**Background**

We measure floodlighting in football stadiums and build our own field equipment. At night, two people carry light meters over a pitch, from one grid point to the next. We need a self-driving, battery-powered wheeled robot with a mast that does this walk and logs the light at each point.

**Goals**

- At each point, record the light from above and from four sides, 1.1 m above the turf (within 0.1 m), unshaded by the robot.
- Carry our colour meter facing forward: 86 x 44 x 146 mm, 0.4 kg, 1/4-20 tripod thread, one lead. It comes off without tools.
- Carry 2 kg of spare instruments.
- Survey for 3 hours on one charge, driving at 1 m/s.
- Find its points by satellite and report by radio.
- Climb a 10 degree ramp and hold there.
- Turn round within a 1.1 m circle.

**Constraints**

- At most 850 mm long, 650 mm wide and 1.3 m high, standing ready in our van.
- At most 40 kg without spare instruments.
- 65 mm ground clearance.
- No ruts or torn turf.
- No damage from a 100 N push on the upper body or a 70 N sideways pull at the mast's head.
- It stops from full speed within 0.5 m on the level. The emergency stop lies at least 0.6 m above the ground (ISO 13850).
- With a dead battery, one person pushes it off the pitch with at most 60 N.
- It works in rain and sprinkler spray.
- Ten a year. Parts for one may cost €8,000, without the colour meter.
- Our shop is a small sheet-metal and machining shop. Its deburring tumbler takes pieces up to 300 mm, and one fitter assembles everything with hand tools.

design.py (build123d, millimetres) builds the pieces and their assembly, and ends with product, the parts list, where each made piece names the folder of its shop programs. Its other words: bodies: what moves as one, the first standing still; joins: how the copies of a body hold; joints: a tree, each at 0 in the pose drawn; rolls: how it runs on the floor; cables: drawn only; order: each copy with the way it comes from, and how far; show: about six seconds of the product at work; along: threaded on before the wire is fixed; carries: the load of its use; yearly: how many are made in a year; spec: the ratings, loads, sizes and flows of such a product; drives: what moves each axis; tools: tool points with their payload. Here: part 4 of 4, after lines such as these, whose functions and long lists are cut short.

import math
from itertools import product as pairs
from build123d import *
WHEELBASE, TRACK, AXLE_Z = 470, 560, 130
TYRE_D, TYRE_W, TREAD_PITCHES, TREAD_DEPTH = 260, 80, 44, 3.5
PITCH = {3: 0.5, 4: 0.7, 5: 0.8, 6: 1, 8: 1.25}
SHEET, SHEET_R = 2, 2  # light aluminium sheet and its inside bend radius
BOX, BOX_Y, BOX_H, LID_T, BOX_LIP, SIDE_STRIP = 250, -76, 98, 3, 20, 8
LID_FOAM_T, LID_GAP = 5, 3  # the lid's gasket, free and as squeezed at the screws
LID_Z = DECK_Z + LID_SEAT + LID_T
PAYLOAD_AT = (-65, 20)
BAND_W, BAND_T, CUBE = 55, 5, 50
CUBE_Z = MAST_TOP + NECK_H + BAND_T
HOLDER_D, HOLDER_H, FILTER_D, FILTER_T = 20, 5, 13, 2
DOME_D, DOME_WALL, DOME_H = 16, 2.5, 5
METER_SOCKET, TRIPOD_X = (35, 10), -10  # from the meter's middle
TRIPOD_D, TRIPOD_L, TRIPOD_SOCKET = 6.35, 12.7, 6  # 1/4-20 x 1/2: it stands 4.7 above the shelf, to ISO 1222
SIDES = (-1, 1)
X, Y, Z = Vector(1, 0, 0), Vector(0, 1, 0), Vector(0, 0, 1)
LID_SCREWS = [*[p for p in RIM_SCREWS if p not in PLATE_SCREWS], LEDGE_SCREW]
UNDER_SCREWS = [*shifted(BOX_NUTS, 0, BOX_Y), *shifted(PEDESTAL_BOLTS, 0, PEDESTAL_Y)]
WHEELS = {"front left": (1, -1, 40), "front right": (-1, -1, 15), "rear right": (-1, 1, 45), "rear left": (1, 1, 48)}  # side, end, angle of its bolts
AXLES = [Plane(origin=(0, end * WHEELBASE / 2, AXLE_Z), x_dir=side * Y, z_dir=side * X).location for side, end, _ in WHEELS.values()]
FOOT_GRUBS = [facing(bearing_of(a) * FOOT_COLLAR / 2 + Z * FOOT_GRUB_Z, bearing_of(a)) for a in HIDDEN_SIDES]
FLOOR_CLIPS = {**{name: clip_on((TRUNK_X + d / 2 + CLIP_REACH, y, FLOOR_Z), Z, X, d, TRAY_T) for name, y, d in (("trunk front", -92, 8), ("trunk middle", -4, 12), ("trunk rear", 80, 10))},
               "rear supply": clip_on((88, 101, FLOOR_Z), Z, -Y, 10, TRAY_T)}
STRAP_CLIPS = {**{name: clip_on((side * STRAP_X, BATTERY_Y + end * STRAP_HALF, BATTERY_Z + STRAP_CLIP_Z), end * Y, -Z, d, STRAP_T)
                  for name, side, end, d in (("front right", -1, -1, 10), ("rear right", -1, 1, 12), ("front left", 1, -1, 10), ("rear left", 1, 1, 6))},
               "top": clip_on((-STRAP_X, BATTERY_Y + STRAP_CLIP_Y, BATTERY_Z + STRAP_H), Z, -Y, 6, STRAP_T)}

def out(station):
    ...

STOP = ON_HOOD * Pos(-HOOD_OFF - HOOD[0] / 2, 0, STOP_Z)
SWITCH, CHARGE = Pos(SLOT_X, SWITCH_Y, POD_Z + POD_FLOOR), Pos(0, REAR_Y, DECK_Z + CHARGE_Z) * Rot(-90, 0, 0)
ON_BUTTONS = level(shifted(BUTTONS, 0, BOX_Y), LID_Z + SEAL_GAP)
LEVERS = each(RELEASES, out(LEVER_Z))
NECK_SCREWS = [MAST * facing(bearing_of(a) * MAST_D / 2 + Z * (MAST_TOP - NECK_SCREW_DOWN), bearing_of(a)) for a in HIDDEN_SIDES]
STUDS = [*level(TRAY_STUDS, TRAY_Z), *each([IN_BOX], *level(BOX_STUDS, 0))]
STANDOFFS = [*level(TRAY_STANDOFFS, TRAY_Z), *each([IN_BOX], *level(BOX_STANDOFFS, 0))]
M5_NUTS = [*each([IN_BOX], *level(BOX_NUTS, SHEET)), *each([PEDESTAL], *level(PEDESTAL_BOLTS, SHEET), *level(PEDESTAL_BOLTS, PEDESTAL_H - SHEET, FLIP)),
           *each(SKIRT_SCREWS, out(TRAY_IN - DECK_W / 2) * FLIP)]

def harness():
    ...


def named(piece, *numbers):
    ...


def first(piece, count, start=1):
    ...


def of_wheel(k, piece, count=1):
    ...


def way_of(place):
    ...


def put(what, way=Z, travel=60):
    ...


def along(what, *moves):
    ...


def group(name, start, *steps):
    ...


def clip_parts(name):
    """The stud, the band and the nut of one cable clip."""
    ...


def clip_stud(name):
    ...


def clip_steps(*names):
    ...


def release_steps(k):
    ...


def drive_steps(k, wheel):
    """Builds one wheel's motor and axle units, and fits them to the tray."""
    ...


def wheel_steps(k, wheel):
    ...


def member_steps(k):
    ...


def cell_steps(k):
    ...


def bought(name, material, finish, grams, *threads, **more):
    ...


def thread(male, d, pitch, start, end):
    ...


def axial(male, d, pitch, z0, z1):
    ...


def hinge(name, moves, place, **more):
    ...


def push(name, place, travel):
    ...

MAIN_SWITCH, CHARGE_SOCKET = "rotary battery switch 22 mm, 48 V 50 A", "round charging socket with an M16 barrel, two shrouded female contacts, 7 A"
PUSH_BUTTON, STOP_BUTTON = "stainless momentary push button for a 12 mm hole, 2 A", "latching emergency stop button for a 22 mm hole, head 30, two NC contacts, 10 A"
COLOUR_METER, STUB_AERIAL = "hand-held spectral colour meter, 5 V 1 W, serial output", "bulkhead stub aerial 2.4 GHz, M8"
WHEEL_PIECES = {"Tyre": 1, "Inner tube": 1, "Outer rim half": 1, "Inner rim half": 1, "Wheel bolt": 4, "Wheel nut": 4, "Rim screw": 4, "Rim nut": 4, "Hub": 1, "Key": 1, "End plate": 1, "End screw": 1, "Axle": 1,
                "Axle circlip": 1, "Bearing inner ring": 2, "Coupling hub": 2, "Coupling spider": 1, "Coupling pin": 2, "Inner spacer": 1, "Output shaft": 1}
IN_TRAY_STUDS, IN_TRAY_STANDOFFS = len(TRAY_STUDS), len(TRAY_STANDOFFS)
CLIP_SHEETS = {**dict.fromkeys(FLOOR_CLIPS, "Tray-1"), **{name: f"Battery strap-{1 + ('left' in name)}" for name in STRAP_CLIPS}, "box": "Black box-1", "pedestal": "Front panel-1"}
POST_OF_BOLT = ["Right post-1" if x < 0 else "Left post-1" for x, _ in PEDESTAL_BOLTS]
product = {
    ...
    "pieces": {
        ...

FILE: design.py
        "Converter 12 V": bought("potted DC converter 24 V to 12 V, 36 W", "aluminium", "aluminium", 110),
        "Converter 5 V": bought("potted DC converter 24 V to 5 V, 15 W", "aluminium", "aluminium", 110),
        "Main switch": bought(MAIN_SWITCH, "PA6", "#b5302a plastic", 45, axial(True, 22, 1.5, 0, -16)),
        "Main switch knob": bought(MAIN_SWITCH, "PA6", "#1668d9 plastic", 9),
        "Main switch nut": bought(MAIN_SWITCH, "PA6", "black plastic", 2, axial(False, 22, 1.5, 0, 4)),
        "Charge socket": bought(CHARGE_SOCKET, "zinc alloy", "black", 12, axial(True, 16, 1, 0, 11.5)),
        "Charge socket nut": bought(CHARGE_SOCKET, "brass", "black", 1.4, axial(False, 16, 1, 0, 2)),
        "Charge cap": bought("sealing screw cap M16 x 1 for a round socket", "PA6", "black plastic", 1.5, axial(False, 16, 1, 5.5, 11.5)),
        "Computer": bought("fanless single-board computer in its finned case, 12 V 10 W", "aluminium", "grey paint", 320),
        "Button body": bought(PUSH_BUTTON, "stainless steel 304", "stainless steel", 5, axial(True, 12, 0.75, 0, -12)),
        "Button": bought(PUSH_BUTTON, "stainless steel 304", "stainless steel", 0.8),
        "Button nut": bought(PUSH_BUTTON, "brass", "nickel", 1.1, axial(False, 12, 0.75, 0, 3)),
        "Data socket": bought("D-size USB panel socket with sealing cap", "zinc alloy", "black plastic", 25),
        "Button seal": bought("flat sealing washer 12 x 15 x 1 for a push button", "rubber EPDM", "black rubber", 0.1),
        "Data seal": bought("sealing gasket 1 mm for a D-size panel socket", "rubber EPDM", "black rubber", 0.4),
        "Instrument strap": bought("nylon webbing strap 25 mm, 0.6 m, with a side-release buckle and an M4 eyelet at each end", "PA6", "black plastic", 30),
        "Neck bung": bought("slit sealing insert for a 14 mm hole, five cables of 2", "rubber EPDM", "black rubber", 1.3, flexible=True),
        "Lid standoff": bought("self-clinching standoff M3 x 5, thick wall, for a 5.4 hole, through thread", "zinc steel", "zinc steel", 0.6, axial(False, 3, PITCH[3], SHEET + LID_GAP, 0)),
        "Filter": bought("photopic correction filter glass 13 x 2", "glass", "clear", 0.7),
        "Colour meter": bought(COLOUR_METER, "ABS", "#2a2c2e plastic", 330, thread(False, TRIPOD_D, 1.27, (TRIPOD_X, 0, 0), (TRIPOD_X, 0, TRIPOD_SOCKET))),
        "Meter window": bought(COLOUR_METER, "acrylic", "#16241c plastic", 2),
        "Meter key": bought(COLOUR_METER, "ABS", "#2a2c2e plastic", 0.3),
        "Meter head ring": bought(COLOUR_METER, "aluminium", "#c4402e paint", 9),
        "Meter head": bought(COLOUR_METER, "ABS", "#2a2c2e plastic", 35),
        "Tripod screw": bought("knurled thumb screw 1/4-20 x 1/2", "stainless steel 304", "stainless steel", 13, axial(True, TRIPOD_D, 1.27, 0, -TRIPOD_L)),
        "Stop button body": bought(STOP_BUTTON, "PA6", "yellow plastic", 14, axial(True, 22, 1.5, -0.5, -13)),
        "Stop button head": bought(STOP_BUTTON, "PA6", "red plastic", 9),
        "Stop button nut": bought(STOP_BUTTON, "PA6", "grey plastic", 4, axial(False, 22, 1.5, 0, 6)),
        "Stop contacts": bought(STOP_BUTTON, "PA6", "grey plastic", 28),
        "Stub aerial": bought(STUB_AERIAL, "brass", "nickel", 16, axial(True, 8, 0.75, 0, -12)),
        "Aerial cap": bought(STUB_AERIAL, "PVC", "#1668d9 plastic", 3),
        "Aerial nut": bought(STUB_AERIAL, "brass", "nickel", 1, axial(False, 8, 0.75, 0, 3)),
        "Pendant plug": bought("M12 angled cable plug, 4 pins, moulded on its lead", "PA6", "black plastic", 12),
        "Satellite receiver": bought("cased RTK satellite receiver, 5 V 1 W", "aluminium", "grey paint", 70),
        "Satellite aerial": bought("active patch aerial for satellite positioning", "ABS", "black plastic", 80),
        "Inertial unit": bought("cased nine-axis inertial unit, 5 V 0.3 W", "aluminium", "#d07020 paint", 30),
        "Radio": bought("cased 2.4 GHz radio modem with serial hub, 5 V 2 W", "aluminium", "grey paint", 90),
        "Box grommet": bought("rubber sleeve grommet for a 20 mm hole, 20 x 15, 4 mm panel, collar 8 high", "rubber", "black rubber", 3.5, flexible=True),
        "Link grommet": bought("sealing membrane grommet for a 20 mm hole, 2 mm panel, cable 3 to 5", "rubber EPDM", "black rubber", 3, flexible=True),
        "Stop grommet": bought("sealing membrane grommet for an 8 mm hole, 3 mm panel, cable 3", "rubber EPDM", "black rubber", 0.6, flexible=True),
        "Deck grommet": bought("rubber grommet for a 20 mm hole, 20 x 15, 2 mm panel", "rubber", "black rubber", 2, flexible=True),
        "Mast grommet": bought("sealing membrane grommet for an 8 mm hole, 2 mm panel, cable 3", "rubber EPDM", "black rubber", 0.5, flexible=True),
        "Wall seal": bought("self-adhesive EPDM sponge strip 3 x 3, cut to length", "foam", "black foam", 0.2),
        "End seal": bought("self-adhesive EPDM sponge strip 3 x 3, cut to 374", "foam", "black foam", 0.5),
        "Deck washer": bought("thick washer DIN 7349 M5, 5.3 x 15 x 2, stainless", "stainless steel 304", "stainless steel", 2.4),
        "Skirt shim": bought("slotted shim 20 x 22 x 1.5 for M5, stainless", "stainless steel 304", "stainless steel", 4),
        "Gland": {"bought": "GLAND M12", "finish": "black plastic"},
        "Gland nut": bought("lock nut M12 x 1.5 for a cable gland", "PA6", "black plastic", 0.6, axial(False, 12, 1.5, 0, 4.5)),
        "Post screw": {"bought": "ISO10642 M5x16", "finish": "blackened steel"},
        **{piece: {"bought": size, "material": "rubber EPDM"} for piece, size in {
            "Mast O-ring": "ORING 50x2.5", "Foot O-ring": "ORING 72x2", "Neck O-ring": "ORING 41x2.5", "Holder O-ring": "ORING 16x1.5", "Diffuser O-ring": "ORING 13x1"}.items()},
        **{piece: {"bought": size, "finish": "stainless steel"} for piece, size in {
            "Deck screw": "ISO7380 M5x12", "Skirt screw": "ISO7380 M5x10", "Under screw": "ISO7380 M5x8", "Post foot screw": "ISO7380 M5x12",
            "Housing screw": "ISO4762 M5x20", "Bracket screw": "ISO10642 M3x8", "End screw": "ISO7380 M6x16", "Wheel bolt": "ISO4017 M8x25", "Wheel nut": "ISO7040 M8",
            "Lid screw": "ISO7380 M3x8", "Neck screw": "ISO7380 M3x8", "Clamp screw": "ISO4762 M4x30", "Clamp nut": "ISO10511 M4", "Meter screw": "ISO7380 M4x8",
            "Plate screw": "ISO7380 M3x10", "Stop housing screw": "ISO7380 M4x12", "White lid screw": "ISO4762 M4x25", "Side screw": "ISO10642 M3x8",
            "Lever screw": "ISO4026 M4x4", "Board screw": "ISO7380 M3x8", "Rim screw": "ISO7380 M5x12", "Rim nut": "ISO7040 M5",
            "Lid stud": "STUD M4x12", "Lid nut": "ISO10511 M4"}.items()},
        **{piece: {"bought": size} for piece, size in {
            "Clinch stud": "STUD M4x15", "Stud nut": "ISO10511 M4", "Clinch standoff": "STANDOFF M3x10", "Motor screw": "ISO4762 M5x12",
            "Set screw": "ISO4026 M4x4", "Insert M3": "INSERT M3x5", "Insert M4": "INSERT M4x8", "Clinch nut M3": "CLINCH M3", "Clinch nut M4": "CLINCH M4",
            "Clinch nut M5": "CLINCH M5", "Foot screw": "ISO4762 M4x12", "Cross bolt": "ISO4762 M5x65", "Cross nut": "ISO7040 M5", "Panel screw": "ISO7380 M4x8", "Dowel": "ISO2338 3x16",
            "Head screw": "ISO4762 M3x20", "White box washer": "ISO7089 M5", "White box screw": "ISO7380 M5x10", "Module screw": "TAPPING 2.9x9.5",
            "Aerial screw": "TAPPING 2.9x13", "Bracket dowel": "ISO2338 3x8", "Clip stud": "STUD M4x12", "Clip nut": "ISO10511 M4", "Cheek insert": "INSERT M4x6"}.items()},
    },
    "bodies": {
        "chassis": ["Tray-1"],
        **{wheel: [copy for piece, count in WHEEL_PIECES.items() for copy in of_wheel(k, piece, count)] for k, wheel in enumerate(WHEELS)},
        **{f"{wheel} release": [f"{piece}-{k + 1}" for piece in ("Brake release", "Release lever", "Lever screw")] for k, wheel in enumerate(WHEELS)},
        "main switch": ["Main switch knob-1"], "stop button": ["Stop button head-1"], "start button": ["Button-1"], "log button": ["Button-2"],
    },

    "joins": [
        *[[stud, "Tray-1" if k < IN_TRAY_STUDS else "Black box-1", "press"] for k, stud in enumerate(first("Clinch stud", len(STUDS)))],
        *[[post, "Tray-1" if k < IN_TRAY_STANDOFFS else "Black box-1", "press"] for k, post in enumerate(first("Clinch standoff", len(STANDOFFS)))],
        *[[copy, sheet, "press"] for copy, sheet in zip(first("Clinch nut M3", 8), ["Cross member-1"] * 4 + ["Cross member-2"] * 4)],
        *[[copy, sheet, "press"] for copy, sheet in zip(first("Lid standoff", 9), ["Black box-1"] * 8 + ["Backing plate-1"])],
        *[[copy, sheet, "press"] for copy, sheet in zip(first("Clinch nut M4", 8), ["Front panel-1"] * 4 + POST_OF_BOLT)],
        *[[copy, sheet, "press"] for copy, sheet in zip(first("Clinch nut M5", len(M5_NUTS)), ["Black box-1"] * 3 + POST_OF_BOLT * 2 + ["Tray-1"] * 2)],
        *[[copy, boss, "press"] for copy, boss in zip(first("Insert M3", 4), ["Switch pod-1"] * 2 + ["Neck-1"] * 2)],  # knurled and melted in
        *[[copy, "White box-1", "press"] for copy in first("Insert M4", 10)], ["Cheek insert-1", "Clamp arm-1", "press"],  # knurled and melted in
        *[[dowel, f"Motor bracket-{k + 1}", "press"] for k in range(4) for dowel in of_wheel(k, "Bracket dowel", 2)],
        *[[inner, f"Axle-{k + 1}", "press"] for k in range(4) for inner in of_wheel(k, "Bearing inner ring", 2)],
        *[[f"Coupling pin-{k}", f"Coupling hub-{k}", "press"] for k in range(1, 9)],  # sprung into hub and shaft alike
        *[[f"Shaft seal-{k}", f"Bearing housing-{k}", "press"] for k in range(1, 5)],  # its rubber is 0.25 oversize as sold
        *[[f"{clip}-{k}", f"{seat}-{k}", "snap"] for k in range(1, 5) for clip, seat in (("Bore circlip", "Bearing housing"), ("Axle circlip", "Axle"))],
        ["Box grommet-1", "Deck-1", "snap"], ["Deck grommet-1", "Deck-1", "snap"], ["Mast grommet-1", "Mast tube-1", "snap"],
        ["Link grommet-1", "Black box-1", "snap"], ["Link grommet-2", "Front panel-1", "snap"], ["Stop grommet-1", "White box-1", "snap"],
        *[[copy, "Tray-1", "snap"] for copy in first("Release grommet", 4)],
        *[[clip_parts(name)[0], sheet, "press"] for name, sheet in CLIP_SHEETS.items()],
        *[[boot, "Battery-1", "press"] for boot in first("Terminal boot", 2)],
        ["Neck bung-1", "Neck-1", "press"],  # its rubber is tighter as sold
        *[[copy, "Box lid-1", "press"] for copy in first("Lid stud", 2)],
        ["Dowel-1", "Sensor cube-1", "press"],
        # self-adhesive foam, drawn at its free thickness
        *[[f"Battery pad-{k}", f"Battery strap-{k}", "glue"] for k in (1, 2)], *[[strip, "Tray-1", "glue"] for strip in first("Wall seal", 4) + first("End seal", 2)],
        ["Pod gasket-1", "Switch pod-1", "glue"], ["Lid gasket-1", "Black box-1", "glue"], ["White box gasket-1", "White box-1", "glue"],
        ["Clamp arm-1", "Mast tube-1", "clamp"], ["Clamp cap-1", "Mast tube-1", "clamp"],
    ],
    "joints": [
        *[{**hinge(f"{wheel} wheel", wheel, axle * out(TRACK / 2)), "axis": list(X)} for wheel, axle in zip(WHEELS, AXLES)],
        *[hinge(f"{wheel} release", f"{wheel} release", lever, range=[0, 90]) for wheel, lever in zip(WHEELS, LEVERS)],
        hinge("main switch", "main switch", SWITCH, range=[0, 90]),
        push("stop button", STOP, 5), push("start button", ON_BUTTONS[0], 1.5), push("log button", ON_BUTTONS[1], 1.5),
    ],
    # 0.23 N m at 5 A and 0.41 N m at the driver's 9 A limit, through 40:1 at 80%; 4800 rpm gives 1.6 m/s, and 1.2 m/s are left at the rated torque
    # Each brake holds 6 N m at its wheel; together they stop it from full speed in about 0.3 m
    "drives": [{"joint": f"{wheel} wheel", "by": [f"Gearbox-{k + 1}", f"Output shaft-{k + 1}"], "rated": 7.3, "peak": 13, "speed": 720, "brake": True} for k, wheel in enumerate(WHEELS)],
    "rolls": {"along": list(-Y), "wheels": [[f"{wheel} wheel", f"Tyre-{k + 1}"] for k, wheel in enumerate(WHEELS)]},
    # Spare instruments ride on the black lid, below the satellite aerial's horizon
    "tools": [{"on": "Box lid-1", "at": [PAYLOAD_AT[0], BOX_Y + PAYLOAD_AT[1], LID_Z], "payload_kg": 2}],
    "carries": [{"on": ["Box lid-1"], "newtons": 20}],
    # Rails: all at extra-low voltage, each with its own return lead
    #   25.6 V, 40 A: battery > fuse > main switch > contactor > both driver boards (18 A peak each) > bus bar > battery; 6 mm2, then 4 mm2 to each driver.
    #     On each driver board every tap has a fuse: 7.5 A for each bridge, 0.5 A for each brake, 0.5 A for the logic, 1 A for the precharge lead.
    #   25.6 V, 3 A: main switch > 5 A branch fuse > controller board (own 3 A fuse, 5 V and 3.3 V regulators) > contactor coil and both converters; back by the bus bar.
    #   12 V, 3 A: converter > computer, which gives the white box 5 V, 1 A through its link.
    #   5 V, 3 A: converter > logger board > colour meter; 3.3 V from the logger to the five cells.
    #   29.2 V, 5 A: charge socket > ideal diode > 7.5 A branch fuse > main fuse > battery; back by the bus bar. The socket is dead until a charger feeds it.
    # Loads and inputs
    #   Motors (9 A peak, three-core 1 mm2), brakes (0.17 A, two-core) and encoders (eight-core, with the commutation tracks and the winding's thermal switch):
    #   front pair on the front driver board, rear pair on the rear; a 16-core lead joins each board to the controller.
    #   Each bridge has a shunt and amplifier, and comparators that open it above 9 A either way. Each board reports both currents and the switched rail.
    #   Bridges and brakes have a line each, so the pendant can let it coast. Without power, the four levers under the tray open the brakes;
    #   at a start the controller tries each motor against its brake, and refuses if one turns.
    #   Stop button (two-core): its contacts feed the contactor's coil, the precharge and the drivers' enable, so it opens the contactor and all bridges and drops the brakes; the computer stays on.
    #   The brakes also close when the rover is switched off, the controller lets go, or the switched rail passes 30.6 V, which opens the bridges as well. There are no fans.
    #   At a start the controller charges the drivers through 22 ohm and the front driver's precharge socket for 0.2 s before it closes the contactor; it refuses if the switched rail is already live.
    #   The pendant plug goes to a serial port of the controller.
    #   Cells (four-core each, inside the mast), colour meter and both lid buttons: logger board. Logger, controller, data socket and radio: computer.
    #   Satellite receiver with its aerial, inertial unit and stub aerial: radio.
    #   Each multi-core cable is drawn as one round lead, without its plugs and lugs
    "cables": harness(),
    # The motor, housing, end, foot, post, under, panel and set screws go in with medium threadlocker, which no join lists
    # A wheel comes off whole, with its hub, by the end screw; its four bolts hold the hub, and four screws of its own the split rim, which is opened only with the tyre let down
    # Six leads go from tray to deck. They are clipped in the tray, and their ends are drawn up through the two grommets as the deck comes down, so that no slack is left under it;
    # three are plugged in under the black lid, three at in-line plugs behind the rear panel
    # The dust caps and the pendant plug hang by their cords and lead, and are tied or wired on when they are put in place
    "order": [
        {"put": ["Tray-1"]},
        put(first("Clinch stud", IN_TRAY_STUDS) + first("Clinch standoff", IN_TRAY_STANDOFFS), -Z, 30), *map(clip_stud, FLOOR_CLIPS), put("Clinch nut M5-12", X, 20), put("Clinch nut M5-13", -X, 20),
        *[step for k, wheel in enumerate(WHEELS) for step in drive_steps(k, wheel) + release_steps(k)],
        put("Battery cradle-1", Z, 120), put("Battery-1", Z, 120), put(first("Terminal boot", 2), X, 25),
        *[step for k in (1, 2) for step in (
            group(f"strap {k}", f"Battery strap-{k}", *[clip_stud(name) for name in STRAP_CLIPS if CLIP_SHEETS[name] == f"Battery strap-{k}"], put(f"Battery pad-{k}", -Z, 100)),
            put(f"@strap {k}", Z, 120))],
        put(["Fuse holder-1", "Fuse block-1", "Charge diode-1", "Contactor-1", "Bus bar-1", "Converter 12 V-1", "Converter 5 V-1"], Z, 120), put(first("Stud nut", IN_TRAY_STUDS), Z, 120),
        put([*first("Driver board", 2), "Controller board-1"], Z, 120), put(first("Board screw", IN_TRAY_STANDOFFS), Z, 120),
        group("pod", "Switch pod-1", put(first("Insert M3", 2), X, 20), put(["Main switch-1", "Main switch knob-1"]), put("Main switch nut-1", -Z), put("Pod gasket-1")),
        put("@pod", Z, 120), put(first("Side screw", 2, 9), X, 80),
        *clip_steps(*FLOOR_CLIPS, *STRAP_CLIPS), *[step for k in range(2) for step in member_steps(k)], put(first("Wall seal", 4), Z, 20), put(first("End seal", 2), Z, 20),

        group("head", "Sensor cube-1", *[step for k in range(5) for step in cell_steps(k)], put("Dowel-1", -Z, 30), put("Neck O-ring-3", -Z, 20), put("Red band-1", -Z, 30),
              group("neck", "Neck-1", *[put(f"Insert M3-{3 + k}", way_of(place), 30) for k, place in enumerate(NECK_SCREWS)],
                    put("Neck O-ring-1", -Z, 20), put(["Neck O-ring-2", "Neck bung-1"], Z, 20)),
              put("@neck", -Z, 30), put(first("Head screw", 4), -Z, 130)),
        group("mast", "Mast plate-1", put("Foot O-ring-1", Z, 20), group("foot", "Mast foot-1", put("Mast O-ring-1", Z, 20)), put("@foot", Z, 40),
              put(first("Foot screw", 4), -Z, 130), put("Mast tube-1", Z, 80), put("Cross bolt-1", -Y, 80), put("Cross nut-1", Y, 80), put("Mast grommet-1", -X),
              *[put(f"Set screw-{k + 1}", way_of(place), 30) for k, place in enumerate(FOOT_GRUBS)],
              put("@head"), *[put(f"Neck screw-{k + 1}", way_of(place), 30) for k, place in enumerate(NECK_SCREWS)]),
        group("lid", "Box lid-1", put(first("Lid stud", 2), -Z, 20), put("Instrument strap-1", Z, 20), put(first("Lid nut", 2), Z, 20),
              put([*first("Button seal", 2), "Data seal-1"], Z, 20), put(["Button body-1", "Button-1"]), put(["Button body-2", "Button-2"]), put(first("Button nut", 2), -Z), put("Data socket-1"),
              put(first("Lid screw", 2, len(LID_SCREWS) + 1))),
        group("black box", "Black box-1", put(first("Clinch stud", 2, IN_TRAY_STUDS + 1) + first("Clinch standoff", 4, IN_TRAY_STANDOFFS + 1), -Z, 30), clip_stud("box"),
              *[along(named("Lid standoff", *range(start, 9, 2)), -10 * Z, -30 * side * Y, 40 * Z) for start, side in zip((1, 2), SIDES)],
              put(first("Clinch nut M5", 3), Z, 110), put("Link grommet-1", Y, 20), put("Computer plinth-1", Z, 110), put(["Computer-1", "Logger board-1"], Z, 110),
              put(first("Stud nut", 2, IN_TRAY_STUDS + 1) + first("Board screw", 4, IN_TRAY_STANDOFFS + 1), Z, 110)),
        group("backing plate", "Backing plate-1", put("Lid standoff-9", -Z, 20)),
        group("front panel", "Front panel-1", put(first("Clinch nut M4", 4), Y, 20), clip_stud("pedestal"), put("Link grommet-2", -Y, 20)),
        group("rear panel", "Rear panel-1", put("Charge socket-1", -Y, 30), put("Charge socket nut-1", Y, 30), put("Charge cap-1", Y, 30)),
        group("stop", "Stop housing-1", put(["Stop button body-1", "Stop button head-1"], Z, 30), put("Stop button nut-1", -Z, 150), put("Stop contacts-1", -Z, 150)),
        group("left post", "Left post-1", along(named("Clinch nut M5", 6, 7), 10 * Z, -60 * X), along(named("Clinch nut M5", 10, 11), -10 * Z, -60 * X),
              along(named("Clinch nut M4", 7, 8), -10 * Y, -60 * X), put(["Stub aerial-1", "Aerial cap-1"], Y, 30), put("Aerial nut-1", -Y, 20), put("Gland-1", Y, 20), put("Gland nut-1", -Y, 20)),
        group("right post", "Right post-1", along(named("Clinch nut M5", 4, 5), 10 * Z, 60 * X), along(named("Clinch nut M5", 8, 9), -10 * Z, 60 * X),
              along(named("Clinch nut M4", 5, 6), -10 * Y, 60 * X)),
        group("pedestal", "@left post", put("@front panel", -X), put("@right post", -X), put(first("Panel screw", 4), -Y, 30),
              put("White box-1"), put(first("Insert M4", 6), Z, 20), put(first("Insert M4", 4, 7), -X, 20), put("Stop grommet-1", -X, 20),
              put(first("White box washer", 4), Z, 100), put(first("White box screw", 4), Z, 100),
              put(["Satellite receiver-1", "Inertial unit-1", "Radio-1"], Z, 100), put(first("Module screw", 6), Z, 100),
              put("Ground plate-1"), put("Satellite aerial-1"), put(first("Aerial screw", 2)),
              put("White box gasket-1"), put("White lid-1"), put(first("White lid screw", 6)), put("@stop", -X), put(first("Stop housing screw", 4), -X)),
        group("deck", "Deck-1", put("Deck grommet-1"), put("@black box"), put("@pedestal", Y, 150), put(first("Under screw", len(UNDER_SCREWS)), -Z, 120),
              put("Box grommet-1", Z, 110), put(first("Mast post", 4), Z, 110), put(first("Post foot screw", 4), -Z, 120)),
        put("@deck", Z, 150), put(first("Deck washer", 4)), put(first("Deck screw", 4)), put(first("Skirt shim", 2), -Z, 30), put("Skirt screw-1", -X), put("Skirt screw-2", X),
        *clip_steps("pedestal"), put("@rear panel", Y), put(first("Panel screw", 4, 5), Y, 30),
        put("@backing plate", Z, 20), put("Lid gasket-1", Z, 20), put("@mast"), put(first("Post screw", 4), Z, 30), put(first("Plate screw", 2)),
        *clip_steps("box"), put("@lid"), put(first("Lid screw", len(LID_SCREWS))),

        group("meter arm", "Clamp arm-1", put("Cheek insert-1", X, 20), put("Meter screw-1", X, 30), put(first("Clamp nut", 4), -Y, 30)),
        put("@meter arm", -Y), put("Clamp cap-1", Y, 40), put(first("Clamp screw", 4), Y, 50),
        put(["Colour meter-1", *first("Meter window", 2), "Meter key-1", "Meter head ring-1", "Meter head-1"], -Y), put("Tripod screw-1", -Z),
        *[put(f"Dust cap-{k}", Y, 40) for k in (2, 4, 1, 3, 5)], put("Pendant plug-1", Y, 30),
        *[step for k, wheel in enumerate(WHEELS) for step in wheel_steps(k, wheel)],
    ],
    "show": [{"move": {"start button": 1.5}, "seconds": 0.2}, {"move": {"start button": 0}, "seconds": 0.2},
             {"move": {"roll": 500}, "seconds": 1.4}, {"move": {"log button": 1.5}, "seconds": 0.3}, {"move": {"log button": 0}, "seconds": 0.3},
             {"move": {"roll": 1000}, "seconds": 1.4}, {"move": {"log button": 1.5}, "seconds": 0.3}, {"move": {"log button": 0}, "seconds": 0.3},
             {"move": {"roll": 0}, "seconds": 2}],
    "spec": {"grams": 34000,
             "size": [TRACK + TYRE_W, WHEELBASE + TYRE_D, CUBE_Z + CUBE + HOLDER_H + DOME_H], "volts": 25.6, "run_hours": 3,
             # a hand pushes it along by the white box, with about 45 N once its brakes are released; at the head, about 83 N would tip it
             "loads": [{"on": "White box-1", "newtons": 100, "way": list(-Y)}, {"on": "Sensor cube-1", "newtons": 70, "way": list(X)},
                       {"on": "White lid-1", "newtons": 20, "way": list(-Z)}]},
}
